## Background
A small robotics firm studies how legged machines walk and handle things, and shows its results in public. It needs an electric full-size humanoid robot that stands in its own wheeled safety hoist. It will build 30 sets a year, for its own experiments and to lend to partner laboratories.

## Goals
- The robot stands 1.5 m tall, with 25 driven axes and two gripping hands.
- It walks, waves and dances, stands on one leg for a few seconds, and squats with its knees bent by at least 120 degrees.
- Each hand can hold 2 kg on a straight, level arm for ten seconds. It closes on bars of 25 to 70 mm with at least 20 N, and keeps its hold if power fails.
- It runs for 2 hours at an average of 350 W, with no cable to the floor.
- The hoist catches the robot when it falls, lifts its feet at least 250 mm off the floor, and lets it walk out forwards. One person can roll the pair along.

## Constraints
- The robot weighs at most 60 kg, and robot and hoist together at most 115 kg.
- The hoist passes an opening 1.3 m wide and 2.6 m high, whichever way its wheels point.
- The supply is 48 V, and no circuit may exceed 60 V DC.
- A stop button on the robot and a wireless stop must each cut motor power within 2 seconds.
- It is used indoors, on dry, hard, level floors.
- Bought parts, materials and shop work should stay under 50,000 euros a set.

# The design

**What standing on one leg asks**

I size everything for the full 60 kg. A leg will weigh about 12 kg, by estimate. On one leg, the hip roll joint holds up the body and the free leg: 36 kg at 141 mm and 12 kg at 282 mm, together 83 N m. In a squat with the shins leaning 45 degrees, each knee bears 26 kg x 9.81 x 0.283 m = 72 N m. With all the weight on the toe, 124 mm ahead of the ankle, the ankle needs 589 N x 0.124 m = 73 N m. A level arm with 2 kg at 526 mm needs 10 N m, plus about 6 for the arm itself.

So the joints fall into three groups. I could buy 25 finished actuators, but at these torques they would take most of the budget. I buy frameless motors and reducer sets instead, and make the housings and shafts:

- Large, 100 mm across, for hip pitch, hip roll and knee: 1.4 N m x 63 x 0.86 = 75 N m rated, 150 peak.
- Medium, 82 mm, for hip yaw and waist: 25 N m.
- Small, 68 mm, for shoulders and elbows: 0.25 N m x 100 x 0.65 = 16 N m rated, 37 peak. With a 160:1 gear the same housings give 28 N m for the ankles.

The large and medium sizes are cycloidal, because footfalls load them with shocks. The small ones use strain wave gears, which reach 100:1 or 160:1 in one stage; in the ankles these must take footfalls too, which is to be tested. Only the wrists and neck get finished 40 mm servos, four in all. That makes 25 axes: six a leg, five an arm, one waist, two neck.

Each module's output turns on one crossed roller bearing, which takes tilt as well as thrust. A pilot centres each reducer ring. Two round dowels beside it would locate the ring twice over, so I use diamond pins, relieved along the radius. They stop rotation and leave the centring to the pilot.

**A leg with its weight held high**

A large drive on the knee axis would be simplest, but it would swing 397 mm from the hip. I put it 227 mm from the hip, which cuts its share of the leg's inertia to a third. A 44 mm crank and a 170 mm link move the shin through an equal 44 mm lever, so torque passes one to one. I offset the levers by 18 degrees, so that over 135 degrees of travel the angle between crank and link runs from 22 to 157 degrees. At the worse end the link pulls 150 / (0.044 x sin 22°) = 9.1 kN. It runs 34 mm beside the middle of the knee, so the nearer of two bushes, 29 mm apart, bears about 15 kN, or 92 MPa on its 15 x 11 mm. Ball bearings for that load would not fit the eye; composite bushes on a steel pin do, and bear 140 MPa while turning slowly. Crank, link and pins are 42CrMo4.

For the ankle, one drive per axis would put a large module beside the foot. Two small drives in the shin share both axes through 66 mm cranks and rods to the heel, 78 mm behind the ankle and 26 mm to each side. Together they give 2 x 28 x 78/66 = 66 N m in pitch or 22 in roll, and more than twice that at peak. A steel cross in bushes carries the weight.

The pelvis is two 7075 plates on a bridge. Hip torque reaches the bridge through two 6 mm dowels 60 mm apart, at 150 / 0.06 = 2.5 kN each. They can have no play, so each plate is reamed together with the bridge and marked to it.

**Hands that keep hold**

A motor per finger would mean eight drives instead of two. One 200 N linear actuator turns all four fingers by 11 mm tails, and a small link curls each tip. At both ends of travel the lever is about 9 mm, so the fingers share about 1.8 N m: some 35 N at their middle joints, 50 mm out. The curling tips move faster and press less. The screw is self-locking, so the grip outlasts the power.

**Power, stopping and cables**

A 48 V, 15 Ah pack slides into the torso from the front, behind the belly plate. Braking joints push the bus voltage up, so above 57 V a chopper switches in a resistor. Button and wireless stop lie in series. When either opens, the robot is brought down into a squat; independent timers cut the transistor switch at 1.2 s and the relay at 1.5 s. I leave out joint brakes to save mass and money, so the robot goes limp without power and relies on its hoist. Once it has walked out nothing catches it. With its arms up it reaches 1.9 m as it falls. At the 0.5 m/s that the controller allows it there, it can walk 0.5 m in the second that a watcher may need to press the wireless stop, and 0.75 m more before the relay drops: 3.15 m in all. So crowd barriers come with each set and stand 3.5 m outside the floor marked for it. The watcher stays behind them with the wireless stop in hand, and whoever unhooks the robot goes there too before it steps off.

Arm cables run through the hollow shafts, except for one loop behind the shoulder. The legs' 20 A power plugs are too wide for that, so hip cables loop outside, held at both ends.

**Catching the fall**

The base is a U, open in front, so the robot can walk out between rails 920 mm apart. A gantry with legs on both sides would need no cantilever, but it would be harder to take through doors. The boom rises at 26.5 degrees from a 60 x 60 x 3 mast. The rope is kept within 50 mm of taut while the robot stands or walks, paid out for a squat and wound in as it rises. With straight legs its shoulders can then pull the rope 24 degrees askew, as 0.945 / 1.035 = cos 24°. Rails that end just ahead of the rope would hold a load that hangs straight, but in a forward fall a doubled one would tip the hoist at 9 degrees. So the rails are 1.69 m long, and the rope hangs 642 mm behind the front wheels even when these have swivelled fully back. With the hoist's 57 kg centred about 1.15 m behind these wheels, it tips at 27 degrees, as (57 x 9.81 x 1.15 + 1178 x 0.642) / (1178 x 2.29) = 0.52. Backwards, with the rear wheels swivelled forward to 0.876 m from the rope, it tips at 24.6 degrees, as (57 x 9.81 x 0.368 + 1178 x 0.876) / (1178 x 2.29) = 0.46. On an estimated centre that is too close to 24, so these wheels must move back. Sideways, with the wheels swivelled inward to 0.446 m from the rope, it tips at 16 degrees, as (57 + 120) x 0.446 / (120 x 2.29) = 0.29. For 24 degrees, side feet must stand at least 0.70 m from the rope, as 0.45 x 120 x 2.29 / 177 = 0.70, and fold in for doors; their hinges, locks and braces have to be worked out.

With 60 kg on the rope the mast bends with 589 N x 0.88 m = 520 N m, about 50 MPa at the winch holes. A fall that doubles the load makes that 100 MPa, and with the rope leaning 24 degrees forward, which adds 530 N x 1.17 m, about 160, against 235 for the steel. The rails then reach about 120. But only a taut rope stops at double: 50 mm of slack can bring more, and at 2.9 times the weight the mast yields and the hoist tips forward. So the straps need shock absorbers, still to be sized. Two straps run from a spreader to handles on the shoulder deck. Four M10 bolts join mast and base, so they travel apart.

**Making thirty**

Injection moulds for some forty different shells could never pay back over 30 sets, so the shells are sintered nylon, painted, and held by M3 screws or glue. That also allows screw bosses and undercuts wherever I need them. Module parts are turned, with a shaft's seats cut in one chucking. Loaded links are milled from 7075, and the cage plates from 6061 with their edges tapped in a jig. The hoist is sawn tube and laser-cut plate, welded.

Modules are built and tested first. Then come pelvis and waist, the torso cage, legs and head, the shells of torso and legs, the finished arms, and the helmet. Most service starts with a few M3 screws.

**Against the brief**

- Height: met, 1.50 m with the knees slightly bent, 1.54 m with straight legs. Axes and hands: met.
- One leg: the torque is met for seconds. At 60 kg the hip needs 83 N m, above its rated 75 but below its peak of 150; at the estimated 50 kg it needs about 69. With all of 60 kg on the toe, the ankle's 73 N m also passes its rated 66. Walking, waving, dancing and balance, on one leg or in a deep squat: to be tested.
- Knee: met, 135 degrees. Near the end of that the ankle must bend too, as it does in a squat.
- 2 kg on a level arm: the arm's drives meet it for ten seconds, but 16 N m is the shoulder's whole rating. The fingers' hold on such a load is to be tested.
- Grip: holding without power is met. The force is about 35 N at the middle joints but falls below 20 at the tips, so force and range of bars are to be tested. A thick bar held only by the tips misses the 20 N, so the hands need a stronger actuator, still to be sized; it loads the shoulder further.
- Running time: 720 Wh / 350 W = 2.06 h on paper, with nothing in hand for a cold or ageing pack. One that has lost 3% misses it, so a larger pack has to be chosen, and tested.
- Mass: met by estimate for the robot, 50 kg against 60. For the pair, 107 kg against 115 isn't settled: the side feet and all other additions come on top, and must together stay within the 8 kg that are left.
- Hoist: size, lift and the way out in front are met. It is 1.16 m wide with the brake pedals swung out, and 2.36 m high. Two and a half turns of the drum lift 424 mm, which leaves about 340 under hanging toes. Rolling it single-handed is to be tested. Catching a forward fall is met on paper for a doubled load only, at 27 degrees against 24; it depends on the shock absorbers, and is to be tested. Catching a backward one isn't shown, at 24.6 against 24. Catching a sideways one is missed with this base, at 16 degrees against 24, and to be tested with side feet.
- Voltage and stop: designed for 57 V and 1.5 s; both to be tested.
- Cost: not costed, so open until all parts are priced. Shared module sizes, bushes and printed shells serve it.

Three weak spots remain. The thigh head's fork clears its frame by only 0.02 mm a side, so some will need easing at assembly. With the shins leaning far forward, full ankle torque would overload the foot brackets, so the controller must limit it there, to a value still to be worked out. And the controller must keep out a few poses in which shells would touch.

**What the model still lacks**

The model that follows still lacks the side feet, the stronger actuators, the shock absorbers, the larger pack and the shifted rear wheels. All hold up its release. The barriers and the wireless stop's transmitter aren't in its parts list yet.

design.py (build123d, millimetres) builds the pieces and their assembly, and ends with product, the parts list, where each made piece names the folder of its shop programs. Its other words: bodies: what moves as one, the first standing still; joins: how the copies of a body hold; joints: a tree, each at 0 in the pose drawn; loops: pins that close a linkage; couples: gears, screws, belts and cables; cables: drawn only; order: each copy with the way it comes from, and how far; show: about six seconds of the product at work; carries: the load of its use; yearly: how many are made in a year; spec: the ratings, loads, sizes and flows of such a product; drives: what moves each axis; tools: tool points with their payload; balances: it walks, flies, swims or balances; harnesses: wires and cables with their ends, holds and runs, cut to length; tolerances: datums, sizes and fits that matter, by piece. Part 1 of 5:

FILE: design.py
"""Electric humanoid robot, 1.5 m, 25 driven axes and two gripping hands, standing in its wheeled safety hoist."""

import math
from bisect import bisect
from dataclasses import dataclass, replace
from functools import cache
from itertools import accumulate

from build123d import *


# Limbs are drawn for the left side: x outward, y backward, z up the limb.

# ---- Fasteners and fits; the robot's screws are class 10.9 or better, set with medium threadlocker ----
CLEARANCE = {2: 2.2, 3: 3.4, 4: 4.5, 5: 5.5, 6: 6.6, 8: 9, 10: 11}
CAP_HEAD = {2: 3.8, 3: 5.5, 4: 7, 5: 8.5, 6: 10, 8: 13}  # ISO 4762
SUNK_HEAD = 2.24  # ISO 10642, in diameters
HEX_KEY = {2: 1.5, 3: 2.5, 4: 3, 5: 4, 6: 5, 8: 6}
HEXAGON = {6: (10, 4), 8: (13, 5.3), 10: (16, 6.4)}  # across flats, bolt head's height
NYLON_NUT = {8: (6.8, 9.2, 12.2, 10.4), 10: (8.4, 11.4, 15, 12.8)}  # ISO 7040: hexagon's and whole height, collar's diameters
PITCH = {2: 0.4, 3: 0.5, 4: 0.7, 5: 0.8, 6: 1, 8: 1.25, 10: 1.5}
SCREW_LENGTHS = (5, 6, 8, 10, 12, 14, 16, 20, 22, 25, 30, 35, 40, 45, 50, 55, 60, 65, 70)
SLIP, LOOSE, BOND, PRESS, SNUG = 0.04, 0.2, 0.05, 0.04, 0.014  # on diameter: pilots, covers, glued seats, press fits, N7 bearing seats
LEAD_IN = 0.4
FAR = 400  # a cut that runs right through
DOWEL_D, DOWEL_L, DOWEL_HOLE, DOWEL_OUT = 3, 8, 3.05, 3
DIAMOND_L, DIAMOND_HEAD, DIAMOND_LAND, DIAMOND_FLANK = 10, (DOWEL_D - SLIP, 3.5), 0.8, 30  # the head: diameter, length; the flanks in degrees
DIAMOND_SHANK, DIAMOND_SEAT = DOWEL_D + 0.01, DOWEL_D - 0.02  # p6, in a hole reamed under size: only this fit keeps a diamond pin in and the right way round
FITTED_D, FITTED_THREAD, FITTED_HEAD, FITTED_SEAT = 8, 6, 13, 6  # ISO 7379 shoulder screws, and how deep the shoulder is seated
RECESS = 1  # an output flange centres its link this deep

# ---- Joint modules: three sizes built from parts, a stronger gear for the ankles, and one bought servo ----
LIP, SPIGOT, PILOT_H = 2, 1.5, 2
NIP = 0.2  # housing and shaft end this short, so that the reducer's ring and output clamp the rings of the roller bearing
TUBE_D, CABLE_BORE, TUBE_SHOULDER = 12, 9.5, 14.5
ROTOR_BEARING = (12, 21, 5, 14.9)  # 6801: bore, outside, width, inner ring
INPUT_SEAT, SLEEVE_D, SLEEVE_BORE = 25, 26, 18
MOTOR_MAGNET, OUTPUT_MAGNET = (24, 30), (TUBE_D, 18)  # encoder rings: bore, outside
CARRIER_T, ENCODER_T, ENCODER_GAP = 4, 2.5, 2
REAR_WALL, LEDGE_H, BOARD_T = 2, 2.5, 1.6
COVER_T, CROWN_H, CROWN_WALL = 2, 11.5, 1
BOARD_SCREWS = (90, 270)
NANO_FIT_PEGS = (2.5, 3.75, 1.7)  # x and y from the socket's middle, diameter
NANO_FIT = (11.2, 4.2)  # mouth of a 1x4 socket
LEAD_ANGLES, LEAD_HOLE = (160, 180, 200), 1.6
FLUTES = (15, 9, 0.8)  # between the medium motor housing's cooling ribs: degrees apart, diameter, depth


@dataclass(frozen=True)
class Drive:
    """A joint drive. z = 0 is its mounting face, the output points to +z and the sockets to +x."""

    name: str
    d: float  # body
    plate: float  # the plate that carries it
    pilot: float
    flange: float
    mount: tuple  # circle, screw, count, first angle
    output: tuple  # the same, on the output flange
    rating: tuple  # rated and peak N m, degrees a second
    ratio: int = 0
    motor: tuple = ()  # outside, stack, length over the windings, air gap diameter, rotor bore, N m
    bearing: tuple = ()  # crossed roller: bore, outside, width
    gear: tuple = ()  # length, ring's bore, eccentric's rollers or wave generator, the ring's rear spigot
    hub: tuple = ()  # carrier to flange: circle, screw, count, first angle
    ties: tuple = ()  # circle, screw, angles
    crown: float = 0  # the driver's cover
    notch: float = 0  # for the plugs
    grams: tuple = ()  # stator, rotor, bearing; the reducer's ring, output, input and disc
    sockets: tuple = ()  # family, x and y of the middle; mirrored in y
    cycloid: tuple = ()  # eccentricity, and the output pins' circle, diameter, count and first angle
    like: "Drive" = None  # the size whose housings, bearing, motor and driver it shares

    size = property(lambda m: m.like or m)
    face = property(lambda m: m.plate + 1 + RECESS)
    lip = property(lambda m: min(m.gear[1], m.bearing[1] - 3))
    neck = property(lambda m: m.bearing[0] + 3)
    z_gear = property(lambda m: -LIP - m.bearing[2])
    z_ring = property(lambda m: m.z_gear - m.gear[0])
    z_motor = property(lambda m: m.z_ring - 0.5 - m.motor[2] / 2)
    z_back = property(lambda m: m.z_motor - m.motor[2] / 2 - 1 - REAR_WALL)
    z_board = property(lambda m: m.z_back - LEDGE_H)
    z_encoder = property(lambda m: m.z_board + ENCODER_GAP)
    z_end = property(lambda m: m.z_back - CROWN_H)
    notch_x = property(lambda m: m.sockets[0][1] - (10 if m.cycloid else 6.5))
    board_d = property(lambda m: m.crown - 2.6)
    board_circle = property(lambda m: m.crown - 8)
    lead_circle = property(lambda m: m.crown - 14.8)
    hub_dowels = property(lambda m: circle_of(m.hub[0], (90, 270)))
    ring_dowels = property(lambda m: pattern(m.ties[0], DOWEL_D, 2, m.mount[3] - 22.5))


SIX_TIES = (45, 90, 135, 225, 270, 315)
# Cycloidal, one stage: 64 ring pins of 2 mm on a 78 mm circle, two discs of 63 lobes. 1.4 N m x 63 x 0.86 = 75 N m
LARGE = Drive("Large", 100, 8, 78, 73, (90, 4, 8, 22.5), (62, 6, 8, 22.5), (75, 150, 300), -63, (85, 13, 24, 63, 51, 1.4),
              (50, 80, 13), (14, 80, 38, 85), (36, 5, 6, 0), (92, 4, SIX_TIES), 84, 57, (334, 120, 270, 240, 145, 42, 110),
              (("XT60", 30, 14.4), ("PicoBlade", 26, 25.5), ("Nano-Fit", 33.5, 0)), (0.45, 58, 8, 8, 0))
# Cycloidal, one stage: 40 ring pins of 2 mm on a 64 mm circle, two discs of 39 lobes. 0.75 N m x 39 x 0.86 = 25 N m
MEDIUM = Drive("Medium", 82, 6, 63, 59, (74, 4, 6, 0), (49, 5, 6, 30), (25, 69, 540), -39, (70, 10, 20, 51, 40, 0.75),
               (40, 65, 10), (12, 66, 34, 70), (29, 4, 4, 45), (76, 3, SIX_TIES), 70, 45, (190, 75, 160, 135, 85, 22, 52),
               (("XT60", 24, 8.4), ("PicoBlade", 22, 19.5)), (0.6, 47, 6, 8, 0))
# Strain wave, sizes 17 and 20. 0.25 N m x 100 x 0.65 = 16 N m; 0.25 N m x 160 x 0.7 = 28 N m
SMALL = Drive("Small", 68, 6, 50, 46, (61.5, 3, 4, 0), (38, 4, 6, 30), (16, 37, 300), -100, (50, 8, 16, 35, 26, 0.25),
              (30, 55, 10), (12, 45, 42, 56), (23, 3, 4, 45), (61.5, 3, (45, 135, 225, 315)), 55, 28, (82, 33, 120, 110, 40, 45), (("Nano-Fit", 17, 6.3),))
ANKLE = replace(SMALL, name="Ankle", rating=(28, 64, 240), ratio=-160, gear=(14, 52, 49, 56), hub=(23, 3, 6, 0), grams=(*SMALL.grams[:3], 130, 55, 70), like=SMALL)
SERVO = Drive("Servo", 40, 6, 25, 22, (34, 3, 4, 45), (15, 3, 4, 45), (4, 10, 240))
SERVO_L, SERVO_SOCKET, SERVO_BORE = 44, 11, 6
MODULES = (LARGE, MEDIUM, SMALL, ANKLE)

# ---- Skeleton ----
HIP_X, HIP_Y = 141, 8
KNEE_DRIVE = (-25, -226)  # from the hip centre: y, z
THIGH_RAKE, KNEE_DROP = 12, 170  # the line from knee drive to knee
SHIN_L, ANKLE_H = 400, 52
WAIST_RISE = 83
SHOULDER_X, SHOULDER_Y, SHOULDER_Z = 168, -33, 335  # from the waist flange
UPPER_ARM_L, FOREARM_L = 214, 222
NECK_Y, NECK_L = -53, 96

# ---- Pose ----
HIP_PITCH, HIP_SPREAD, KNEE_BEND = 10, 2, 38
ARM_POSES = {"Left": (21, 16, 10, 40, 22), "Right": (22, 11, -4, 41, -12)}  # back, out, turned in, elbow, wrist

# ---- Pelvis; inside ----
PELVIS_X, PELVIS_R = 70, 62
PELVIS_SKIRT = (-24, 4.5)  # below this height, and all up the front, the rim is thinner, to clear the hip yoke
BRIDGE_Y, BRIDGE_Z = 36, (56, 72)
BRIDGE_SCREWS = [(y, 64) for y in (-19.5, -6.5, 6.5, 19.5)]
BRIDGE_DOWELS, BRIDGE_DOWEL = [(-30, 64), (30, 64)], (6, 16)  # they bear the hip's torque: 2.5 kN each at its peak
KEEL_Y, KEEL_Z = 20, (-60, -52)
KEEL_SCREWS = [(-10, -56), (10, -56)]
KEEL_COVER_SCREW = (24, 13)
BRIDGE_COVER_SCREWS = [(-50, 64), (50, 64)]
IMU_SIZE, IMU_SCREWS = (44, 14, 16), [(-17, 64), (17, 64)]

# ---- Hip and shoulder: pitch flange to roll axis, roll drive's face, roll axis to yaw drive, plate, its half width, cap ----
HIP = (HIP_X - PELVIS_X - LARGE.face, 37, 88.5, 13, 26, 18)
YOKE_ROOT_R, YOKE_HORN = 12, (12, 72, 3)  # 120 MPa in the hip yoke's root at peak torque; the tip of a cable horn
SHOULDER_PLATE_X = 111
SHOULDER = (SHOULDER_X - SHOULDER_PLATE_X - SMALL.face, 28, 60, 8, 18, 16)
CABLE_SLOT, SHOULDER_REAR_SCREW = 9, (9, -52)

# ---- Thigh and knee; inside ----
THIGH_X = 20
HEAD_D, HEAD_T, HEAD_H, HEAD_CHEEK = 64, 11, 27, 4
HEAD_SCREW_Y, HEAD_SCREW_DROP = 12.5, 18.5  # shoulder screws in reamed holes bear the hip's torque
THIGH_BAY = [(-17, -78, 15), (-14, -132, 11)]
THIGH_SHELL_SCREWS = [(-53, 22), (-42, -62), (-33, -135)]
KNEE_BUSH, KNEE_PIN_END = (15, 17, 12, 23), 25  # at peak torque and the end of its travel the link pulls with 9 kN, and the nearer bush bears 15 kN
KNEE_BOSS, KNEE_FLANGE, KNEE_R = 19, 25, 23
KNEE_LEVER, KNEE_LEVER_ANGLE = 44, 18
KNEE_STRAIGHT, KNEE_TRAVEL, FOLD_ROOM = 4, 135, 8.5
CRANK_BUSH, LINK_BUSH = (15, 17, 9, 23), (12, 14, 9, 20)  # bore, outside, length, flange
LINK_T, LINK_EYES, LINK_JOURNAL = 8, (13, 11.5), LINK_BUSH[2] + 0.2
LINK_PIN_SHANK, LINK_PIN_TAIL, LINK_PIN_HEAD = 16, 12, 17  # fitted in the shin, and threaded M8 behind that
CRANK_T, CRANK_ROOT_R, CRANK_WASHER = 8, 1, (6.4, 18, 1.6)  # ISO 7093

# ---- Shin, ankle and foot ----
SHIN_X, FORK_X, CALF_X = 29, 21.1, 27
ANKLE_DRIVES = [(-8, -148), (-8, -248)]  # upper one faces outward, lower one inward
LUG_HOLLOW, ROD_END_HOLLOWS = (-41, -378, -30), [(41, -200, -20), (41, -95, -20)]  # clear the foot and the rod ends at full pitch with full roll
SHIN_OUTLINE = [(0, 0, KNEE_R), (*ANKLE_DRIVES[0], 37.5), (-12, -198, -11), (*ANKLE_DRIVES[1], 37.5), (-71, -318, -50), LUG_HOLLOW,
                (0, -SHIN_L, 12), (62, -318, -50), (*ANKLE_DRIVES[1], 37.5), ROD_END_HOLLOWS[0], (*ANKLE_DRIVES[0], 37.5), ROD_END_HOLLOWS[1], (16, -68, 10)]
SHIN_BAY, SHIN_WEB = [(-60, -68, 10), (-60, -99, 10), (7, -99, 10), (7, -68, 10)], 9
SHIN_WINDOW = [(-5, -300, 11), (-3, -336, 8)]
SHIN_NECK_Z = -288
SHIN_SHELL_SCREWS = [(-30, -114), (7, -198), (-2, -353)]  # clear of the cranks' swing
ANKLE_CHEEK, ANKLE_BUSH = (13, 21.5), (8, 10, 9.5, 15)
CROSS_PLAY, CROSS_H = 1.2, 20
FOOT_LUG, BRACKET_X, ANKLE_PIN = (25, 33.5), 12, (8, 40)
ANKLE_PIN_SEAT = ANKLE_PIN[0] - 0.02  # reamed under size for the m6 pin, which only this fit keeps in
HEEL_PIN, HEEL_X, HEEL_Y = (78, 12), 18, 62  # the rods' place on the heel post; its half width, and where it begins
ANKLE_CRANK_L, ANKLE_CRANK_T = 66, 7
ROD_BALL_W, ROD_END_H, ROD_THREAD, ROD_D = 16, 30, 10, 8
ROD_BALL_D, ROD_EYE_D = 15, 19
SOLE_T, FOOT_PLATE_T, BRACKET_T = 4, 6, 8
FOOT_OUTLINE = [(22, -110, 14), (24, -40, 14), (16, 76, 14), (-16, 76, 14), (-24, -40, 14), (-22, -110, 14)]
FOOT_SCREWS = [(0, -12), (0, 12), (0, 46), (0, 60)]
FOOT_COVER_SCREWS = [(-18, -85), (18, -85), (-22, -50), (22, -50)]

# ---- Torso cage, from the waist flange ----
SPINE_X = (45, 51)
BASE_Y, BASE_Z = 45, (2, 14)
DECK_Z = (372, 380)
FRONT_EDGE_Y, BOARD_EDGE_Y, RAIL_EDGE_Y = -80, 12, 61.5
SPINE_OUTLINE = [(-43, 2, 0), (43, 2, 0), (RAIL_EDGE_Y - 8, 96, 8), (RAIL_EDGE_Y - 8, 244, 8), (20, 268, -8), (BOARD_EDGE_Y, DECK_Z[0], 0), (FRONT_EDGE_Y, DECK_Z[0], 0), (FRONT_EDGE_Y + 8, 92, 8)]
SPINE_WINDOWS = [[(SHOULDER_Y, SHOULDER_Z - 4, 21), (SHOULDER_Y, 292, 21)], [(-10, 212, 30)], [(-38, 128, 18), (18, 128, 18)], [(-18, 50, 20), (12, 50, 20)]]
BASE_SCREWS, BASE_DOWELS = [(-35, 8), (35, 8)], [(-25, 8), (25, 8)]
TRAY_Z, TRAY_Y = (86, 92), (-74, 56)
TRAY_SCREWS = [(-58, 89), (42, 89)]
BATTERY_SIZE, BATTERY_Y = (88, 150, 134), -18  # it slides out to the front once the belly plate is off
BATTERY_SCREWS, BATTERY_EAR = [(-48, 160), (48, 160)], (54, 20, 3)  # half span, high, thick
DOCK_Z, DOCK_FLANGE, DOCK_NOSE, DOCK_TAIL = 199, (88, 24), (44, 16, 12), (-8, 26, 14, 4)  # the tail: x from, x to, high, long
DOCK_SCREWS = [(-40, DOCK_Z), (40, DOCK_Z)]
RESISTOR_SIZE, RESISTOR_AT = (15, 50, 29), (-14, 255)
RESISTOR_SCREWS = [(RESISTOR_AT[0] + way * 20, RESISTOR_AT[1] - way * 11) for way in (1, -1)]
DECK_OUTLINE = [(52, -76, 4), (106, -58, 8), (110, -42, 8), (114.5, -4, 4), (52, 8, 4)]
DECK_SPINE_Y, DECK_SHOULDER_Y = (-68, -33, 2), (-41, -25)
NECK_CABLE_HOLE = (0, -22, 17)
STRUT_SPOTS = [(SHOULDER_Y - 27, 294), (SHOULDER_Y + 27, 294)]
COMPUTER_SIZE, COMPUTER_AT = (42, 96, 96), (-12, 212)
COMPUTER_SCREWS = [(COMPUTER_AT[0] + y, COMPUTER_AT[1] + z) for y in (-40, 40) for z in (-40, 40)]
FAN_SIZE, FAN_T, FAN_SCREWS = 40, 10, [(16, -16), (16, 16)]
POWER_BOARD_SIZE, POWER_BOARD_Z, BOARD_SPACER = (108, 92), 322, 5
POWER_BOARD_SCREWS = [(x, z) for x in (-48, 48) for z in (-36, 36)]
POWER_SOCKETS = {"J1": (-1, -40), "J2": (-34, -40), "J3": (34, -40), "J4": (16.5, -30), "J5": (-48, 10), "J6": (48, 10), "J7": (-19, -37), "J8": (-48, -14),
                 "J9": (48, -14), "J10": (-37, 12), "J11": (33, -4), "J12": (18, -41), "J13": (36, -20), "J14": (-48, -26), "J15": (48, -26), "J16": (19, -17.5)}
RADIO_SIZE, RADIO_AT, RADIO_SCREWS = (46, 14, 22), (0, -2), [(-18, -2), (18, -2)]
STOP_AT, CHARGE_AT, PANEL_Y, PANEL_T = (-72, 300), (80, 150), 78, 3
CHARGE_THREAD, CHARGE_FRONT, CHARGE_BACK, CHARGE_FLANGE, CHARGE_INSIDE, CHARGE_NUT = 16, 11.5, 7.5, (19, 2.5), 13.2, (18, 2)  # GX16
CHARGE_PINS, CHARGE_CUP = (7.6, 2, 2, 180), 4.5
HANDLE_Y, HANDLE_T, HANDLE_FEET, HANDLE_FLOOR = -58, 14, (82, 101), 12
HANDLE_X, HANDLE_EYE, HANDLE_BORE = (73, 110), (119, 410), 16
HANDLE_OUTLINE = [*((x, DECK_Z[1]) for x in HANDLE_X), (HANDLE_X[1], 394), (*HANDLE_EYE, 15), (HANDLE_X[0] + 6, 397, 6)]  # clears the turned head and the raised arm

# ---- Sockets of bought units (mouth, way out, row, width, height), and what holds cables ----
COMPUTER_SOCKETS = {"Micro-Fit 1x2": ((82, 36, 248), "y", "z", 7, 5), "JST GH 15": ((62, 36, 244), "y", "z", 20.2, 4.4), "JST GH 4": ((66, 36, 200), "y", "z", 6.4, 4.4),
                    "USB-C": ((62, -60, 244), "-y", "z", 9, 3.4), "JST XH 2": ((60, 24, 164), "-z", "y", 7.5, 5.9)}
IMU_SOCKET, RADIO_SOCKET = ((0, 44, 56), "-z", "x", 6.4, 4.4), ((0, -2, 350), "-z", "x", 12.6, 6)
CAMERA_SOCKET = ((0, -72, 41), "y", "x", 9, 3.4)
TIE_MOUNT = (10, 3.2)
CABLE_RAIL_Z, CABLE_RAIL_T, CABLE_RAIL_SCREWS = (100, 240), 1.5, [(48, 108), (48, 232)]
CABLE_LANES, CABLE_RUNGS = (-32, -14, 32), (112, 170, 228)
CABLE_GRIPS, GRIP_D, LEG_CABLE_D = [(68, 22), (68, -10)], 9, 6

# ---- Arm, neck and hand ----
ELBOW_FACE_X, NECK_FACE_X, DISC_T = 24, 16, 8
UPPER_ARM_SCREWS = {"outer": [(0, -134), (0, -164)], "inner": [(-7, -149), (7, -149)]}
UPPER_ARM_NECK = (8, 15)  # thick, half width
FOREARM_T, FOREARM_HALF, FOREARM_SHELF, FOREARM_SPIGOT = 7, 17, (-60, -68), (43, 14, 30)  # the spigot: diameter, length, bore
FOREARM_TUBE, FOREARM_WINDOW = (47, 42), (28, -170, -130)  # outside, bore; for the wrist servo's plugs
TUBE_SCREW_Z = FOREARM_SHELF[1] - FOREARM_SPIGOT[1] / 2
CUFF_SCREWS, FOREARM_SCREWS = [(0, TUBE_SCREW_Z), (0, -92)], [(0, -118), (0, -160)]
WRIST_RING, WRIST_SPIGOT, WRIST_SCREW_Z = (56, 5), (34, 16), -13
NECK_SLEEVE_SCREWS = [(0, -34), (0, -50)]
HEAD_FRAME_T, HEAD_FRAME_Y, HEAD_FRAME_Z = 6, (-72, 14), (28, 54)
HELMET_SCREWS, VISOR_SCREWS = [(-36, 41), (2, 41)], [(-14, -69), (14, -69)]
CAMERA_SIZE, CAMERA_Z, CAMERA_SCREW = (90, 25, 25), 41, 14
KNUCKLE, FINGER_SPOTS, FINGER_ROOT = (-1, -88), (-27, -9, 9, 27), (4, -16.5)  # the root: from the knuckle pin to the first bone
FINGER = (16.5, ((35, 16), (25, 42), (21, 66)))  # width; length and curl of each bone
LITTLE_FINGER = (15.5, ((28, 16), (20, 42), (18, 66)))
THUMB = (19, ((24, 0), (28, 48), (24, 80)))
THUMB_ROOT, THUMB_ANGLE = (-6, -27, -44), 50
TANG, PRINT_PLAY = (10, 10, 16), 0.3
SPRING_PINS = {"Knuckle pin": (3, 35), "Thumb pin": (3, 20), "Anchor pin": (2, 30), "Finger pin": (2, 14), "Finger link pin": (2, 8)}  # ISO 8752

# ---- Inside the hand: an actuator turns the four fingers by their tails, and a link in each curls its tip ----
GRIP_RANGE = (-12, 60)
FINGER_TAIL, LINK_ANCHOR, TIP_CRANK = (11, 24), (6.2, 153), (4.8, 38)  # radius, and angle from the back of the hand toward the wrist
FINGER_HUB, FINGER_FORK, FINGER_LINK = 9.6, 8.6, (4, 1.5)
GRIP_ROD, ACTUATOR_PIVOT, ACTUATOR_SIZE, ACTUATOR_EYE = (3, 64), (6, -28), (13, 22, 40), (7, 5)
ACTUATOR_RATING = (200, 300, 15)  # rated and peak N, mm a second
PALM_COVER, PALM_COVER_X = [(-26, -76), (26, -76), (26, -46), (14, -27), (-14, -27), (-14, -58), (-26, -64)], -9
PALM_SCREWS = [(-19, -70), (19, -70)]

# ---- Skins: rows of z, x from, x to, y from, y to, fullness ----
WALL, SEAM, BOSS_D, BOSS_FLOOR = 2.4, 0.4, 11, 3
TORSO_ROWS = [(3, -67, 67, -69, 64, 4), (30, -77, 77, -79, 71, 3.9), (75, -97, 97, -95, 83, 3.7), (130, -117, 117, -111, 91, 3.8), (215, -121, 121, -128, 93, 4),
              (275, -123, 123, -129, 91, 4), (335, -124, 124, -118, 82, 4.2), (373, -124, 124, -102, 64, 4.2), (393, -121, 121, -95, 54, 4)]
BELLY_EDGE = [(0, 231), (58, 228), (108, 128), (140, 128)]
CHEST_PANEL = [(0, 250), (38, 248), (70, 236), (93, 258), (93, 290), (99, 305), (84, 350), (46, 364), (0, 364)]
COLLAR_EDGE = [(0, 292), (29, 360), (50, 370), (58, 400)]
BELLY_PANEL = [(0, 14), (40, 14), (58, 120), (44, 208), (0, 208)]
SIDE_PANEL = [(-80, 175), (55, 182), (55, 270), (-72, 280), (-88, 255)]
BELLY_RIBS = [(190, 32), (168, 38), (144, 44)]  # height, half width
PANEL_RISE = 1.8
BELLY_GRIP = (34, 214, 232)
VENT_ROWS = [(58, 4), (70, 5), (82, 5), (94, 5)]  # height, slots
CHEST_SCREWS = {"front": [(-41, 278)], "back": [(-25, 278)]}
DECK_SHELL_SCREWS = {"front": (64, -45), "back": (86, -14)}
BELLY_SCREWS = {"front": [(-46, 56), (-66, 112)], "back": [(40, 40), (46, 112)]}
NECK_HOLE = 76
HIP_ROWS = [(-90, -41, 41, -66, 66, 4), (-66, -41, 41, -66, 66, 4.2), (-36, -43, 43, -66.5, 66.5, 6), (0, -43.5, 43.5, -67, 67, 9), (18, -39.5, 39.5, -67, 67, 9),
            (31, -30.5, 30.5, -66.5, 66.5, 7), (39, -19, 19, -65, 65, 5), (43, -7, 7, -61, 61, 4)]
HIP_TEARDROP, HIP_BAND = [(0, 0, 35), (0, -56, 9)], 5
PELVIS_ROWS = [(-68, -40, 40, -52, 56, 4), (-44, -63, 63, -66, 82, 5), (0, -69, 69, -68, 94, 6), (55, -69, 69, -68, 98, 6), (81, -69, 69, -67, 96, 6)]
PELVIS_TRIMS = [[(44, 60), (54, 72), (54, 75)], [(30, -60), (46, -40), (36, -34)]]  # along its top and its foot
THIGH_ROWS = [(-219, -42, 48, -20, 14, 5), (-205, -48, 54, -38, 32, 5), (-170, -50, 56, -52, 47, 5), (-105, -50, 57, -63, 48, 5), (-50, -51, 59, -74, 64, 5),
              (0, -52, 60, -82, 75, 5), (35, -51, 59, -82, 72, 5), (62, -47, 53, -69, 60, 4.2), (80, -36, 40, -40, 39, 3)]
DRUM_CAP_X, KNEE_CAP_X, THIGH_GAP = 59, (-49, 55), 44
THIGH_OPENING = [(-33, -232), (-27, -200), (0, -170), (26, -100), (42, -44), (110, -20), (110, -232)]
THIGH_WINDOW = [(18, 16, 33), (-12, 6, 28), (-2, -32, 20)]
THIGH_CREASE = [(-6, -28), (12, -34), (12, -84), (22, -100), (22, -200)]
DRUM_CAP_D, KNEE_CAP_D, CAP_LAP = 106, 86, 5
SHIN_ROWS = [(-409, -25.5, 25.5, -14, 14, 6), (-385, -26, 26, -21, 19, 6), (-330, -31, 31, -36, 25, (6, 4.5)), (-278, -39.5, 39.5, -52, 33, (9, 4.5)), (-235, -40, 40, -55, 34, (9, 4.5)),
             (-150, -40, 40, -55, 34, (9, 4.5)), (-100, -40, 40, -52, 36, (8, 4.2)), (-34, -40, 40, -45, 37, (6, 4))]
SHIN_GUARD = [(0, -372), (12, -372), (25, -268), (0, -262)]
SHIN_PLATE = [(0, -254), (22, -258), (29, -150), (22, -132), (29, -74), (0, -66)]
KNEE_GAP_R = 54.5
INSTEP_RELIEF, INSTEP_RELIEF_X = [(-30, -362, 11), (-28, -377, 11)], 11  # beside the guard's tip, for the foot cover at full pitch with full roll
CALF_SLOT = (14, 64)  # y from, half length
ROD_SLOT, ROD_SLOT_ENDS = 16, {"outer": -268, "inner": -318}  # a rod sinks into the calf at full pitch with full roll
TOE_PANEL = [(18, -110, 6), (20, -58, 6)]
FOOT_ROWS = [(-128, -37, 37, 15), (-90, -39, 39, 29), (-50, -40, 40, 43), (-25, -40, 40, 31), (20, -37, 37, 23), (94, -32, 32, 18)]  # y, x from, x to, height
SHOULDER_ROWS = [(-108, -42, 42, -44, 42, 2.3), (-62, -42, 42, -49, 44, (2.4, 3.2)), (-30, -42, 42, -50, 40, (3, 4.2)), (0, -41, 41, -51, 34, (3, 4.5)), (16, -37.5, 37.5, -50, 34, (3, 4.5)),
                 (28, -30, 30, -48.5, 34, (3, 4.2)), (36, -19.5, 19.5, -45.5, 34, (3, 4)), (40, -8, 8, -41, 34, (3, 4))]
SHOULDER_EDGE, ARM_BAND = [(-50, -37), (-18, -35), (50, -4)], 4
UPPER_ARM_ROWS = [(-209, -41, 29, -26, 30, 3.5), (-176, -44, 35, -29, 35, 3.1), (-145, -43, 39, -37, 38, 2.7), (-110, -41, 41, -42, 41, 2.3)]
ELBOW_DRUM = (39, -45, 30)  # radius, from, to
CUFF_ROWS = [(-101, -41, 41, -41, 41, 2.2), (-75, -42, 43, -42, 42, 2.4), (-46, -42, 44, -42, 42, 2.6)]
ELBOW_CAP_R, ELBOW_CAP_X, CUFF_BAND = 35, (40.5, 44), 12
FOREARM_ROWS = [(-220, -30, 31, -30, 30, 2.2), (-185, -31, 32, -32, 32, 2.2), (-140, -36, 36, -37, 37, 2.2), (-101.5, -39, 39, -40, 40, 2.2)]
PALM_ROWS = [(-94, -11.5, 17.5, -38, 38, 5), (-80, -13, 19, -39, 39, 4.5), (-52, -19, 22, -37, 36, 3), (-24, -22, 23, -29, 28, 2.4), (-4, -23, 23, -24, 24, 2.1)]
NECK_ROWS = [(12, -45, 45, -40, 52, 2.2), (22, -36, 36, -33, 45, 2.1), (38, -31, 31, -28, 41, 2.1), (56, -30, 30, -26, 39, 2.3), (74, -31, 31, -26, 37, 2.6)]
HEAD_ROWS = [(-68, -27, 27, -82, -20, 2.2), (-51, -46, 46, -97, 18, 2.3), (-22, -63, 63, -109, 56, 2.4), (22, -73, 73, -116, 77, 2.4), (130, -73, 73, -117, 78, 2.4)]
HEAD_DOME = 82
VISOR_EDGE = [(-62, -90), (-80, -20), (-84, 48), (-58, 88), (10, 106), (60, 150)]
JAW_EDGE = [(-66, -90), (-66, -65), (66, -14), (110, -14), (110, -90)]
EAR_OUTLINE = [(-26, 10, 16), (10, 22, 22), (8, 54, 20), (-30, 50, 16)]
CAMERA_WINDOW = (78, 20)

# ---- Hoist: x across, y back from the tips of its legs ----
HOIST = Rot(0, 0, -5) * Pos(-50, -908, 0)
RAIL, RAIL_L, HOIST_W = (40, 80, 2), 1690, 1000  # box tube: wide, high, wall; so long that a forward fall can't tip the hoist
CASTOR_D, CASTOR_H, CASTOR_TRAIL, CASTOR_PLATE, CASTOR_BOLTS = 100, 120, 34, (92, 100, 4), [(34, -38), (34, 38)]
PAD_T, PAD_Y = 10, 52
CASTOR_SWIVELS = (305, 200, 290, 200)
RAIL_TOP = CASTOR_H + PAD_T + RAIL[1]
CROSS_Y = (1380, RAIL_L - RAIL[0] / 2)
MAST_PLATE, MAST_BOLT_X = (370, 6), 150
MAST, MAST_Y = (60, 60, 3), 1610
SLEEVE, SLEEVE_HOLE = (16, 2), 16.5  # keep the bolts from crushing the tubes
GUSSET = (125, 450, 5)
STAY = (40, 40, 2)
LOWER_STAY, UPPER_STAY = (1400, 860), (1370, 1500)  # y at the far end, z on the mast
BOOM, BOOM_SLOPE, BOOM_Z, BOOM_ENDS = (50, 80, 3), 26.5, 1820, (-118, 1000)  # its underside on the mast's axis; ends along it
BOOM_MITRE = 55  # the tip is cut back under its sheave: the rope leans 40 degrees toward the mast before it meets an edge
SHEAVE_D, SHEAVE_ROOT, SHEAVE_INSET = 72, 54, 28  # its rims run 1 mm from the tube's walls, which keep the rope in the groove
PUSH_BAR = (25, 470, 1455)  # diameter, length, height
PLUG_GRIP = 0.08
WINCH_Z, WINCH_AXIS, WINCH_CORE, WINCH_BOLTS = 1165, 72, 50, (-45, 45)
SPREADER, SPREADER_L, SPREADER_Z, SPREADER_EYE = (30, 40, 2), 460, 1644, 205
SPREADER_HOLES = (0, 60, 130, SPREADER_EYE)
EYE = (28, 8, 18)  # DIN 580 M8: ring's mean diameter, its wire, its centre's height
SNAP_L, SNAP_WIRE, SNAP_SWING = 100, 8, (-3, -28)
HOOK_R, HOOK_WIRE, HOOK_L = 26, 16, 128


# ======== Modelling helpers ========
def polar(r, angle):
    return r * math.cos(math.radians(angle)), r * math.sin(math.radians(angle))


def circle_of(d, angles):
    return [polar(d / 2, a) for a in angles]


def pattern(circle, screw, count, first):
    return circle_of(circle, [first + k * 360 / count for k in range(count)])


def both_sides(points):
    """A half outline and its mirror image about the first coordinate's zero."""
    return [*points, *((-u, *rest) for u, *rest in points[::-1] if u)]


def level(way, at):
    """The sketch plane across an axis ("x": y and z, "y": x and z, "z": x and y), or across a drive's own plane."""
    return {"x": Plane.YZ.offset(at), "y": Plane.XZ.offset(-at), "z": Plane.XY.offset(at)}[way] if isinstance(way, str) else way.offset(at)


def outline(*corners):
    """The face inside a band laid anticlockwise round circles (u, v, r); r < 0 is a hollow, and no r a sharp corner."""
    rounds = [(Vector(c[0], c[1]), c[2] if len(c) > 2 else 0) for c in corners]
    if len(rounds) == 1:
        return Face(Wire.make_circle(rounds[0][1], Plane(rounds[0][0])))
    runs, edges = [], []
    for (a, ra), (b, rb) in zip(rounds, rounds[1:] + rounds[:1]):
        way = (b - a).normalized().rotate(Axis.Z, math.degrees(math.asin((ra - rb) / (b - a).length)))
        out = Vector(way.Y, -way.X)
        runs.append((a + out * ra, b + out * rb, way))
    for (start, end, way), (onward, _, _) in zip(runs, runs[1:] + runs[:1]):
        edges.append(Edge.make_line(start, end))
        if (onward - end).length > 1e-6:
            edges.append(Edge.make_tangent_arc(end, way, onward))
    return Face(Wire(edges))


def oblong(u0, u1, v0, v1, r=0):
    return outline((u1 - r, v0 + r, r), (u1 - r, v1 - r, r), (u0 + r, v1 - r, r), (u0 + r, v0 + r, r))


def disc(d, u=0, v=0):
    return outline((u, v, d / 2))


def pad(way, sketch, start, end, mode=Mode.ADD):
    """Extrudes a sketch between two levels."""
    run = level(way, end).origin - level(way, start).origin
    return extrude(level(way, start) * sketch, amount=run.length, dir=run.normalized(), mode=mode)


def pocket(way, sketch, start, end):
    pad(way, sketch, start, end, Mode.SUBTRACT)


def keep(way, sketch, start=-500, end=500):
    pad(way, sketch, start, end, Mode.INTERSECT)


def holes(way, spots, d, start, end, mode=Mode.SUBTRACT):
    pad(way, Sketch([disc(d, *spot) for spot in spots]), start, end, mode)


def bore(way, d, start, end):
    holes(way, [(0, 0)], d, start, end)


def counterbores(way, spots, screw, far, seat, mouth):
    holes(way, spots, CLEARANCE[screw], far, seat)
    holes(way, spots, CAP_HEAD[screw] + (0.5 if screw < 5 else 1), seat, mouth)


def countersinks(way, spots, screw, far, mouth):
    holes(way, spots, CLEARANCE[screw], far, mouth)
    inward, r = level(way, far).origin - level(way, mouth).origin, SUNK_HEAD * screw / 2
    add([Solid.make_cone(r, 1, r - 1, Plane(level(way, mouth).from_local_coords(spot), z_dir=inward)) for spot in spots], mode=Mode.SUBTRACT)


def turned(*corners, on=Plane.XY, mode=Mode.ADD):
    """Revolves a half section of (diameter, z) corners; a third number chamfers the corner."""
    spots, points = [Vector(c[0] / 2, 0, c[1]) for c in corners], []
    for k, (corner, spot) in enumerate(zip(corners, spots)):
        points += [spot + (other - spot).normalized() * corner[2] for other in (spots[k - 1], spots[(k + 1) % len(spots)])] if len(corner) > 2 else [spot]
    revolve(on * Face(Wire.make_polygon(points)), Axis(on.origin, on.z_dir), mode=mode)


def hexagon(flats):
    return outline(*circle_of(flats / math.cos(math.radians(30)), range(0, 360, 60)))


def other_hand(piece):
    with BuildPart() as mirrored:
        add(mirror(piece, Plane.YZ, mode=Mode.PRIVATE))
    return mirrored.part


def handed(piece, hand):
    return piece if hand == "Left" else other_hand(piece)


def section(z, x0, x1, y0, y1, rear, front):
    """A skin's outline at the height z. Fullness of its rear and front: 2 an ellipse, 3 full, 6 nearly square."""
    x, y, half, edges = (x0 + x1) / 2, (y0 + y1) / 2, (x1 - x0) / 2, []
    for deep, power in ((y1 - y, rear), (y0 - y, front)):
        turns = [k * math.pi / 400 for k in range(401)]
        rise = [abs(math.sin(t)) ** (2 / power) if 0 < k < 400 else 0 for k, t in enumerate(turns)]
        fine = [(x + half * math.copysign(abs(math.cos(t)) ** (2 / power), math.cos(t)), y + deep * r, z) for t, r in zip(turns, rise)]
        run = [0, *accumulate(math.dist(a, b) for a, b in zip(fine, fine[1:]))]
        spots = [(bisect(run, s := run[-1] * k / 12) - 1, s) for k in range(1, 12)]
        between = [Vector(fine[i]) + (Vector(fine[i + 1]) - Vector(fine[i])) * ((s - run[i]) / (run[i + 1] - run[i])) for i, s in spots]
        ways = [Vector(0, way * deep, 0).normalized() * (run[-1] / 12) for way in (1, -1)]
        edges.append(Edge.make_spline([Vector(fine[0]), *between, Vector(fine[-1])], ways, parameters=list(range(13)), scale=False))
    return Wire(edges)


def rounded(row, depth, how):
    """Rows that close a skin's end over depth, as a "dome" or "flat" with an edge of that radius."""
    z, x0, x1, y0, y1, *fullness = row
    x, y, out = (x0 + x1) / 2, (y0 + y1) / 2, []
    for f in (0.12, 0.2, 0.3, 0.4, 0.5, 0.6, 0.7, 0.8, 0.87, 0.93, 0.97, 0.99, 1):
        k, edge = (f, 0) if how == "dome" else (1, abs(depth) * (1 - f))
        out.append((z + depth * (1 - math.sqrt(1 - f * f)), x + (x0 - x) * k + edge, x + (x1 - x) * k - edge, y + (y0 - y) * k + edge, y + (y1 - y) * k - edge, *fullness))
    return out


def even(rows):
    """Rows at even steps, on curves that pass through the given ones and never overshoot them."""
    steps = [math.hypot(b[0] - a[0], max(abs(v - u) for u, v in zip(a[1:5], b[1:5]))) for a, b in zip(rows, rows[1:])]
    rates = [[(v - u) / h for u, v in zip(a, b)] for a, b, h in zip(rows, rows[1:], steps)]
    slopes = [rates[0], *([2 * p * q / (p + q) if p * q > 0 else 0 for p, q in zip(a, b)] for a, b in zip(rates, rates[1:])), rates[-1]]
    out, count = [], min(max(round(sum(steps) / 14), len(rows) + 4), 36)
    for i in range(count):
        s, k = i * sum(steps) / (count - 1), 0
        while k < len(steps) - 1 and s > steps[k]:
            s, k = s - steps[k], k + 1
        t, h = s / steps[k], steps[k]
        out.append([(1 + 2 * t) * (1 - t) ** 2 * a + t * (1 - t) ** 2 * h * p + t * t * (3 - 2 * t) * b + t * t * (t - 1) * h * q
                    for a, b, p, q in zip(rows[k], rows[k + 1], slopes[k], slopes[k + 1])])
    return out


def skin(rows, wall=0.0, bottom=None, top=None):
    """A smooth solid lofted up through rows. bottom, top: (depth, "dome" or "flat") closes that end. With wall: the room inside, which runs past an open end."""
    rows = [(*r[:5], *(r[5] if isinstance(r[5], tuple) else (r[5], r[5]))) for r in rows]
    near = [(rows[max(k - 1, 0)], rows[min(k + 1, len(rows) - 1)]) for k in range(len(rows))]
    rows = [(r[0], *(r[i] + wall * math.hypot(1, (b[i] - a[i]) / (b[0] - a[0])) * (1 if i % 2 else -1) for i in range(1, 5)), *r[5:]) for r, (a, b) in zip(rows, near)]
    for way, how in ((1, bottom), (-1, top)):
        first, *rest = rows[::way]
        first = (first[0] + way * (wall if how else -bool(wall)), *first[1:])
        rows = ((rounded(first, way * max(how[0] - wall, 1), how[1]) if how else [first]) + rest)[::way]
    return Solid.make_loft([section(*r) for r in even(rows)])


def bosses(way, spots, foot, beyond):
    """Cut from the room inside a shell, these leave its screw bosses, from the frame's face out to the skin."""
    holes(way, spots, BOSS_D, foot, beyond)


def boss_holes(way, spots, foot, beyond):
    out = math.copysign(1, beyond - foot)
    holes(way, spots, CLEARANCE[3], foot - out, foot + out * BOSS_FLOOR)
    holes(way, spots, 6.8, foot + out * BOSS_FLOOR, beyond)


def drive_seat(drive, plane):
    """The pilot bore and countersunk screws of a plate that carries a drive."""
    bore(plane, drive.pilot, 0, drive.plate)
    countersinks(plane, pattern(*drive.mount), drive.mount[1], 0, drive.plate)


def flange_seat(drive, plane, thick, floor=None):
    """Recess, dowel hole and screw holes of a link on a drive's output: countersunk, or counterbored down to a floor."""
    top = drive.face - RECESS + thick
    bore(plane, drive.flange, drive.face - RECESS, drive.face)
    if floor:
        counterbores(plane, pattern(*drive.output), drive.output[1], drive.face, drive.face + floor, top)
    else:
        countersinks(plane, pattern(*drive.output), drive.output[1], drive.face, top)
    if drive in MODULES:
        holes(plane, [(drive.output[0] / 2, 0)], DOWEL_HOLE, drive.face, top)


# ======== Where the drives sit, each in the coordinates of the link named first ========
def facing(drive, at, out, toward):
    """The plane of a drive whose output face lies at this point."""
    return Plane(Vector(at) - Vector(out) * drive.face, toward, out)


X, Y, Z = Vector(1, 0, 0), Vector(0, 1, 0), Vector(0, 0, 1)
PELVIS_PITCH = Plane((PELVIS_X, 0, 0), Y, X)
PELVIS_WAIST = facing(MEDIUM, (0, 0, WAIST_RISE), -Z, -Y)
TORSO_WAIST = facing(MEDIUM, (0, 0, 0), -Z, Y)
TORSO_PITCH = Plane((SHOULDER_PLATE_X, SHOULDER_Y, SHOULDER_Z), -Z, X)
TORSO_NECK = Plane((0, NECK_Y, DECK_Z[1] - SERVO.plate), X, Z)
COMPUTER_FAN = Plane((SPINE_X[1] + COMPUTER_SIZE[0] / 2, COMPUTER_AT[0], COMPUTER_AT[1] - COMPUTER_SIZE[2] / 2), X, -Z)
THIGH = Pos(0, *KNEE_DRIVE) * Rot(-THIGH_RAKE, 0, 0)  # the thigh's coordinates, from the hip centre
THIGH_KNEE = Plane((LARGE.plate - THIGH_X, 0, 0), -Z, -X)
SHIN_ANKLES = [Plane((out * (CALF_X - ANKLE.plate), *spot), Z * -out, X * out) for out, spot in zip((1, -1), ANKLE_DRIVES)]
FOREARM_ELBOW = Plane((ELBOW_FACE_X, 0, 0), Z, X)
FOREARM_WRIST = facing(SERVO, (0, 0, -FOREARM_L), -Z, Y)
HEAD_PITCH = Plane((NECK_FACE_X, 0, 0), Z, X)
UPPER_ARM_INSIDE, FOREARM_X, FOREARM_R = ELBOW_FACE_X + SMALL.plate - UPPER_ARM_NECK[0], ELBOW_FACE_X + SMALL.face - RECESS, FOREARM_TUBE[0] / 2
ROD_X, CRANK_BALL_X = HEEL_X + ROD_BALL_W / 2, CALF_X - ANKLE.plate + ANKLE.face - RECESS - ROD_BALL_W / 2
ROD_SPANS = [z + SHIN_L + 6 for _, z in ANKLE_DRIVES]  # the cranks swing as far up as down
FOOT_TOP = SOLE_T + FOOT_PLATE_T - ANKLE_H
CAP_FLOOR = 4  # under the heads of output screws
THIGH_SHOULDER, ANKLE_SHOULDER = FITTED_SEAT + HEAD_CHEEK, FITTED_SEAT + 10


def pitch_output(drive, sizes):
    return facing(drive, (-sizes[0], 0, 0), X, -Y)


def roll_plane(sizes, toward=Z):
    return Plane((0, -sizes[1], 0), toward, -Y)


def roll_case(drive, sizes):
    """A roll drive's housing: at the hip its sockets point outward, at the shoulder up toward the neck."""
    return roll_plane(sizes, X if drive is LARGE else Z - X)


def socket_plane(socket):
    ways = {"x": X, "y": Y, "z": Z, "-y": -Y, "-z": -Z}
    return Plane(socket[0], ways[socket[2]], ways[socket[1]])


def sink(socket):
    wide, high = socket[3:]
    pocket(socket_plane(socket), oblong(-wide / 2, wide / 2, -high / 2, high / 2), 0, -max(high, 7))


def yaw_plane(drive, sizes):
    return Plane((0, 0, drive.z_back - COVER_T - sizes[2]), Y, -Z)


HIP_YAW_Z = yaw_plane(MEDIUM, HIP).origin.Z - MEDIUM.face
ARM_YAW_Z = yaw_plane(SMALL, SHOULDER).origin.Z - SMALL.face
HEAD_SCREWS = [(y, HIP_YAW_Z + RECESS - HEAD_SCREW_DROP) for y in (-HEAD_SCREW_Y, HEAD_SCREW_Y)]


def in_thigh(y, z):
    """A point given from the hip centre, in the thigh's side view."""
    spot = (THIGH.inverse() * Pos(0, y, z)).position
    return spot.Y, spot.Z


# ======== Standard parts ========
@cache
def make_screw(kind, d, length):
    with BuildPart() as screw:
        tip = [(0, -length), (d, -length, d / 10)]
        if kind == "Cap":
            turned(*tip, (d, 0), (CAP_HEAD[d], 0), (CAP_HEAD[d], d, d / 10), (0, d))
            pocket("z", hexagon(HEX_KEY[d]), d / 2, d)
        elif kind == "Countersunk":
            turned(*tip, (d, (1 - SUNK_HEAD) * d / 2), (SUNK_HEAD * d, 0), (0, 0))
            pocket("z", hexagon(0.65 * d), -0.44 * d, 0)
        elif kind == "Button":
            turned(*tip, (d, 0), (1.9 * d, 0), (1.8 * d, 0.2 * d), (0.9 * d, 0.55 * d), (0, 0.55 * d))
            pocket("z", hexagon(0.65 * d), 0.2 * d, d)
        else:
            turned(*tip, (d, 0), (0, 0))
            pad("z", hexagon(HEXAGON[d][0]), 0, HEXAGON[d][1])
    return screw.part


@cache
def make_nut(d, high):
    with BuildPart() as nut:
        pad("z", hexagon(HEXAGON[d][0]), 0, high)
        bore("z", d, 0, high)
    return nut.part


@cache
def make_nylon_nut(d):
    high, whole, foot, top = NYLON_NUT[d]
    with BuildPart() as nut:
        add(make_nut(d, high))
        turned((d, high), (foot, high), (top, whole), (d, whole))
    return nut.part


@cache
def make_pin(d, length):
    with BuildPart() as pin:
        turned((0, 0), (d, 0, d / 10), (d, length, d / 10), (0, length))
    return pin.part


@cache
def make_diamond_pin():
    """Its head bears on two lands along y, and is relieved along x."""
    (d, long), slope = DIAMOND_HEAD, math.tan(math.radians(DIAMOND_FLANK))
    half = (DIAMOND_LAND + slope * math.sqrt(d ** 2 - DIAMOND_LAND ** 2)) / 2
    with BuildPart() as pin:
        turned((0, 0), (d, 0, LEAD_IN), (d, long), (DIAMOND_SHANK, long), (DIAMOND_SHANK, DIAMOND_L, DOWEL_D / 10), (0, DIAMOND_L))
        pocket("z", disc(2 * DOWEL_D) - outline((half, 0), (0, half / slope), (-half, 0), (0, -half / slope)), 0, long)
    return pin.part


@cache
def make_spring_pin(d, length):
    with BuildPart() as pin:
        turned((0.6 * d, -length), (0.8 * d, -length), (d, d / 5 - length), (d, -d / 5), (0.8 * d, 0), (0.6 * d, 0))
        pocket("z", oblong(-0.06 * d, 0.06 * d, -d, 0), -length, 0)
    return pin.part


@cache
def make_ring(inner, outer, high):
    with BuildPart() as ring:
        turned((inner, 0), (outer, 0), (outer, high), (inner, high))
    return ring.part


@cache
def make_insert():
    with BuildPart() as insert:  # heat-set, M3 x 4
        turned((3, -4), (4, -4), (4, 0), (3, 0))
    return insert.part


def make_inner_ring(size):
    return make_ring(size[0], size[3], size[2])


def make_outer_ring(size):
    return make_ring(size[3] + 0.4, size[1], size[2])


@cache
def make_bush(size):
    inner, outer, length, flange = size
    with BuildPart() as bush:  # wrapped, and drawn as pressed into its H7 seat
        turned((inner + SLIP, 1 - length), (outer, 1 - length, 0.3), (outer, 0), (flange, 0), (flange, 1), (inner + SLIP, 1, 0.8))
    return bush.part


@cache
def make_shoulder_screw(length):
    with BuildPart() as screw:
        turned((0, -11), (FITTED_THREAD, -11, 0.6), (FITTED_THREAD, 0), (FITTED_D - SLIP / 2, 0), (FITTED_D - SLIP / 2, length), (FITTED_HEAD, length), (FITTED_HEAD, length + 5.5, 0.5), (0, length + 5.5))
        pocket("z", hexagon(4), length + 2.2, length + 5.5)
    return screw.part


@cache
def make_rod_end():
    with BuildPart() as eye:
        pad("y", disc(ROD_EYE_D), -3, 3)
        turned((0, -7), (6, -7), (6, -12), (10, -17), (10, -ROD_END_H), (0, -ROD_END_H))
        pad("z", hexagon(11), -ROD_END_H, 5 - ROD_END_H)
        bore("z", 6, -ROD_END_H, 12 - ROD_END_H)
        Sphere(ROD_BALL_D / 2 + 0.03, mode=Mode.SUBTRACT)
    return eye.part


@cache
def make_rod_ball():
    half = ROD_BALL_W / 2
    with BuildPart() as ball:  # its necks let the eye tilt 35 degrees
        Sphere(ROD_BALL_D / 2)
        turned((0, -half), (10, -half), (7.5, 1.4 - half), (7.5, half - 1.4), (10, half), (0, half))
        bore("z", 6.02, -ROD_BALL_W, ROD_BALL_W)
    return ball.part

# ======== Joint modules ========
@cache
def make_gear_housing(m):
    rear, mouth = m.z_gear - SPIGOT + NIP, m.flange + 1
    with BuildPart() as housing:
        turned((m.bearing[1], rear, LEAD_IN), (m.d, rear, LEAD_IN), (m.d, 0, LEAD_IN), (m.pilot - SLIP, 0), (m.pilot - SLIP, PILOT_H, LEAD_IN),
               (mouth, PILOT_H, LEAD_IN), (mouth, -LIP), (m.bearing[1], -LIP))
        holes("z", pattern(*m.mount), m.mount[1], rear, 0)
        holes("z", circle_of(m.ties[0], m.ties[2]), m.ties[1], rear, 0)
        holes("z", m.ring_dowels, DIAMOND_SEAT, rear, 0)
    return housing.part


@cache
def make_motor_housing(m):
    front, seat, ledge = m.z_ring + SPIGOT, m.z_motor - m.motor[1] / 2, m.crown - 2 * CROWN_WALL - LOOSE
    stator, inner, mouth = m.motor[0] + BOND, m.board_circle - 4, m.gear[3] + BOND
    step = [(mouth, m.z_ring - NIP), (stator, m.z_ring - NIP, LEAD_IN)] if mouth > stator else []
    with BuildPart() as housing:
        turned((inner, m.z_board), (ledge, m.z_board, LEAD_IN), (ledge, m.z_back), (m.d, m.z_back, LEAD_IN), (m.d, front, LEAD_IN), (mouth, front, LEAD_IN), *step,
               (stator, seat), (m.motor[0] - 2, seat), (m.motor[0] - 2, m.z_back + REAR_WALL), (inner, m.z_back + REAR_WALL))
        holes("z", circle_of(m.ties[0], m.ties[2]), CLEARANCE[m.ties[1]], m.z_back, front)
        holes("z", circle_of(m.board_circle, BOARD_SCREWS), 2, m.z_board, m.z_back + REAR_WALL)
        pocket("z", oblong(0, m.d, -m.notch / 2, m.notch / 2), m.z_board, m.z_back)  # under the sockets' pins
        if m is MEDIUM:
            apart, d, depth = FLUTES
            holes("z", circle_of(m.d + d - 2 * depth, [a for a in range(0, 360, apart) if a not in m.ties[2]]), d, m.z_back, front)
    return housing.part


@cache
def make_driver_cover(m):
    inner, brim = m.crown - 2 * CROWN_WALL, m.z_back - COVER_T
    with BuildPart() as cover:
        turned((TUBE_D + 2, m.z_end, 0.3), (m.crown, m.z_end, 0.6), (m.crown, brim), (m.d, brim, LEAD_IN), (m.d, m.z_back), (inner, m.z_back, LEAD_IN),
               (inner, m.z_end + CROWN_WALL), (TUBE_D + 2, m.z_end + CROWN_WALL))
        holes("z", circle_of(m.ties[0], m.ties[2]), CLEARANCE[m.ties[1]], brim, m.z_back)
        pocket("z", oblong(m.notch_x, m.d, -m.notch / 2, m.notch / 2, 3.5), m.z_end, m.z_back if m.cycloid else brim)  # the plugs' way in; XT60 sockets overhang the board
    return cover.part


@cache
def make_output_shaft(m):
    seat, end, shoulder = m.bearing[0], m.z_gear + NIP, m.z_gear - CARRIER_T - 0.5
    with BuildPart() as shaft:
        turned((CABLE_BORE, m.z_encoder, 0.3), (TUBE_D, m.z_encoder, 0.3), (TUBE_D, shoulder), (TUBE_SHOULDER, shoulder), (TUBE_SHOULDER, end), (seat, end, LEAD_IN),
               (seat, -LIP), (m.neck, -LIP), (m.neck, 0.5), (m.flange - SLIP, 0.5), (m.flange - SLIP, m.face, 0.3), (CABLE_BORE, m.face, 1.5))
        holes("z", pattern(*m.output), m.output[1], 0.5, m.face)
        holes("z", pattern(*m.hub), m.hub[1], m.z_gear, m.face)
        holes("z", m.hub_dowels, DIAMOND_SEAT, m.z_gear, m.face)
        holes("z", [(m.output[0] / 2, 0)], DOWEL_D, 0.5, m.face)
    return shaft.part


@cache
def make_rotor_shaft(m):
    seat, wide = ROTOR_BEARING[1] - SNUG, ROTOR_BEARING[2]
    nose, half, drum = m.z_gear - CARRIER_T - 0.5, m.motor[1] / 2 + 2, m.motor[4] - BOND
    rear_seat = m.z_encoder + ENCODER_T + 0.5 + wide
    magnet, stop = MOTOR_MAGNET[0] - BOND, m.z_encoder + ENCODER_T
    step = [(SLEEVE_D - BOND, m.z_motor - half), (drum, m.z_motor - half, LEAD_IN)] if m.motor[4] > SLEEVE_D else []
    with BuildPart() as shaft:
        turned((seat, m.z_encoder, LEAD_IN), (magnet, m.z_encoder, LEAD_IN), (magnet, stop), (SLEEVE_D - BOND, stop, 0.3), *step, (drum, m.z_motor + half),
               (m.motor[4] + 3, m.z_motor + half), (m.motor[4] + 3, m.z_ring - 0.5), (INPUT_SEAT - BOND, m.z_ring - 0.5), (INPUT_SEAT - BOND, nose, LEAD_IN),
               (seat, nose, LEAD_IN), (seat, nose - wide), (SLEEVE_BORE, nose - wide), (SLEEVE_BORE, rear_seat), (seat, rear_seat))
    return shaft.part


@cache
def make_driver_board(m):
    ahead, apart, peg = NANO_FIT_PEGS
    with BuildPart() as board:
        pad("z", disc(m.board_d), 0, BOARD_T)
        bore("z", TUBE_D - 1, 0, BOARD_T)
        holes("z", circle_of(m.board_circle, BOARD_SCREWS), CLEARANCE[2], 0, BOARD_T)
        holes("z", circle_of(m.lead_circle, LEAD_ANGLES), LEAD_HOLE, 0, BOARD_T)
        for family, x, y in m.sockets:
            if family == "Nano-Fit":
                holes("z", [(x + ahead, middle + offset) for middle in {y, -y} for offset in (apart, -apart)], peg, 0, BOARD_T)
    return board.part


@cache
def make_stator(m):
    outer, stack, length, gap, _, _ = m.motor
    with BuildPart() as stator:
        turned((gap, -stack / 2), (gap + 2.6, -stack / 2), (gap + 2.6, -length / 2), (outer - 4, -length / 2, 1), (outer - 4, -stack / 2), (outer, -stack / 2),
               (outer, stack / 2), (outer - 4, stack / 2), (outer - 4, length / 2, 1), (gap + 2.6, length / 2, 1), (gap + 2.6, stack / 2), (gap, stack / 2))
        holes("z", circle_of(m.lead_circle, LEAD_ANGLES), 1.4, -length / 2, m.z_board - BOARD_T - 1 - m.z_motor, Mode.ADD)  # phase leads, cut to the board
    return stator.part


def make_rotor(m):
    return make_ring(m.motor[4], m.motor[3] - 1.2, m.motor[1] + 4)


@cache
def make_roller_ring(m, outer):
    inside, outside, wide = m.bearing
    track, mid = (inside + outside) / 2 + (0.3 if outer else -0.3), wide / 2
    edge = outside if outer else inside
    with BuildPart() as ring:  # the V is the track of the crossed rollers
        turned((edge, 0, 0.3), (edge, wide, 0.3), (track, wide), (track, mid + 2.5), (track + 5, mid), (track, mid - 2.5), (track, 0))
    return ring.part


@cache
def make_ring_gear(m):
    front, rear, web = m.z_gear - SPIGOT, m.z_ring + SPIGOT, m.z_gear - CARRIER_T + 0.5
    _, inner, _, spigot = m.gear
    with BuildPart() as ring:  # without its pins or teeth
        turned((m.lip, m.z_ring), (spigot, m.z_ring, 0.3), (spigot, rear), (m.d, rear), (m.d, front), (m.bearing[1] - SLIP, front),
               (m.bearing[1] - SLIP, m.z_gear, 0.3), (m.lip, m.z_gear))
        bore("z", inner, m.z_ring, web)
        holes("z", circle_of(m.ties[0], m.ties[2]), CLEARANCE[m.ties[1]], rear, front)
        holes("z", m.ring_dowels, DOWEL_D + SLIP / 2, front, front - DOWEL_OUT - 1)
    return ring.part


@cache
def make_carrier(m):
    """The reducer's output: the plate whose pins the cycloid discs drive, or a strain wave set's flexspline."""
    web, rim = m.z_gear - CARRIER_T, m.lip - 1
    with BuildPart() as carrier:
        turned((TUBE_SHOULDER + SLIP, web), (rim, web), (rim, m.z_gear - 0.5), (m.neck + 3, m.z_gear - 0.5), (m.neck + 3, m.z_gear), (TUBE_SHOULDER + SLIP, m.z_gear))
        countersinks("z", pattern(*m.hub), m.hub[1], m.z_gear, web)
        holes("z", m.hub_dowels, DOWEL_D + SLIP / 2, m.z_gear, web + 0.6)
        if m.cycloid:
            holes("z", pattern(*m.cycloid[1:]), m.cycloid[2], web, m.z_ring + 0.8, Mode.ADD)
        else:
            turned((m.gear[2] + 0.6, web), (rim, web), (rim, m.z_ring), (m.gear[2] + 0.6, m.z_ring))
    return carrier.part


def disc_width(m):
    return (m.gear[0] - CARRIER_T - 1) / 2


@cache
def make_cycloid_disc(m):
    throw, *pins = m.cycloid
    with BuildPart() as wheel:  # at the middle of its orbit, and without its lobes
        pad("z", disc(m.gear[1] - 2 * throw), 0, disc_width(m))
        bore("z", m.gear[2] + 2 * throw + 0.1, 0, disc_width(m))
        holes("z", pattern(*pins), pins[1] + 2 * throw, 0, disc_width(m))
    return wheel.part


@cache
def make_reducer_input(m):
    """A wave generator, or two opposed eccentrics with their rollers and a collar that keeps the discs on."""
    length, _, d, _ = m.gear
    if not m.cycloid:
        return make_ring(INPUT_SEAT, d, length - CARRIER_T)
    throw, collar = m.cycloid[0], 1.3
    with BuildPart() as eccentric:
        pad("z", disc(d + 4), 0, collar)
        pad("z", disc(d, throw), collar, collar + disc_width(m))
        pad("z", disc(d, -throw), collar + disc_width(m), length - CARRIER_T)
        bore("z", INPUT_SEAT, 0, length)
    return eccentric.part


def make_motor_encoder_ring():
    return make_ring(*MOTOR_MAGNET, ENCODER_T)


@cache
def make_output_encoder_ring():
    seat, rim = OUTPUT_MAGNET[0] + BOND, OUTPUT_MAGNET[1]
    with BuildPart() as ring:
        turned((seat, 0), (rim, 0), (rim, ENCODER_T), (TUBE_SHOULDER, ENCODER_T), (TUBE_SHOULDER, ENCODER_T + 0.5), (seat, ENCODER_T + 0.5))
    return ring.part
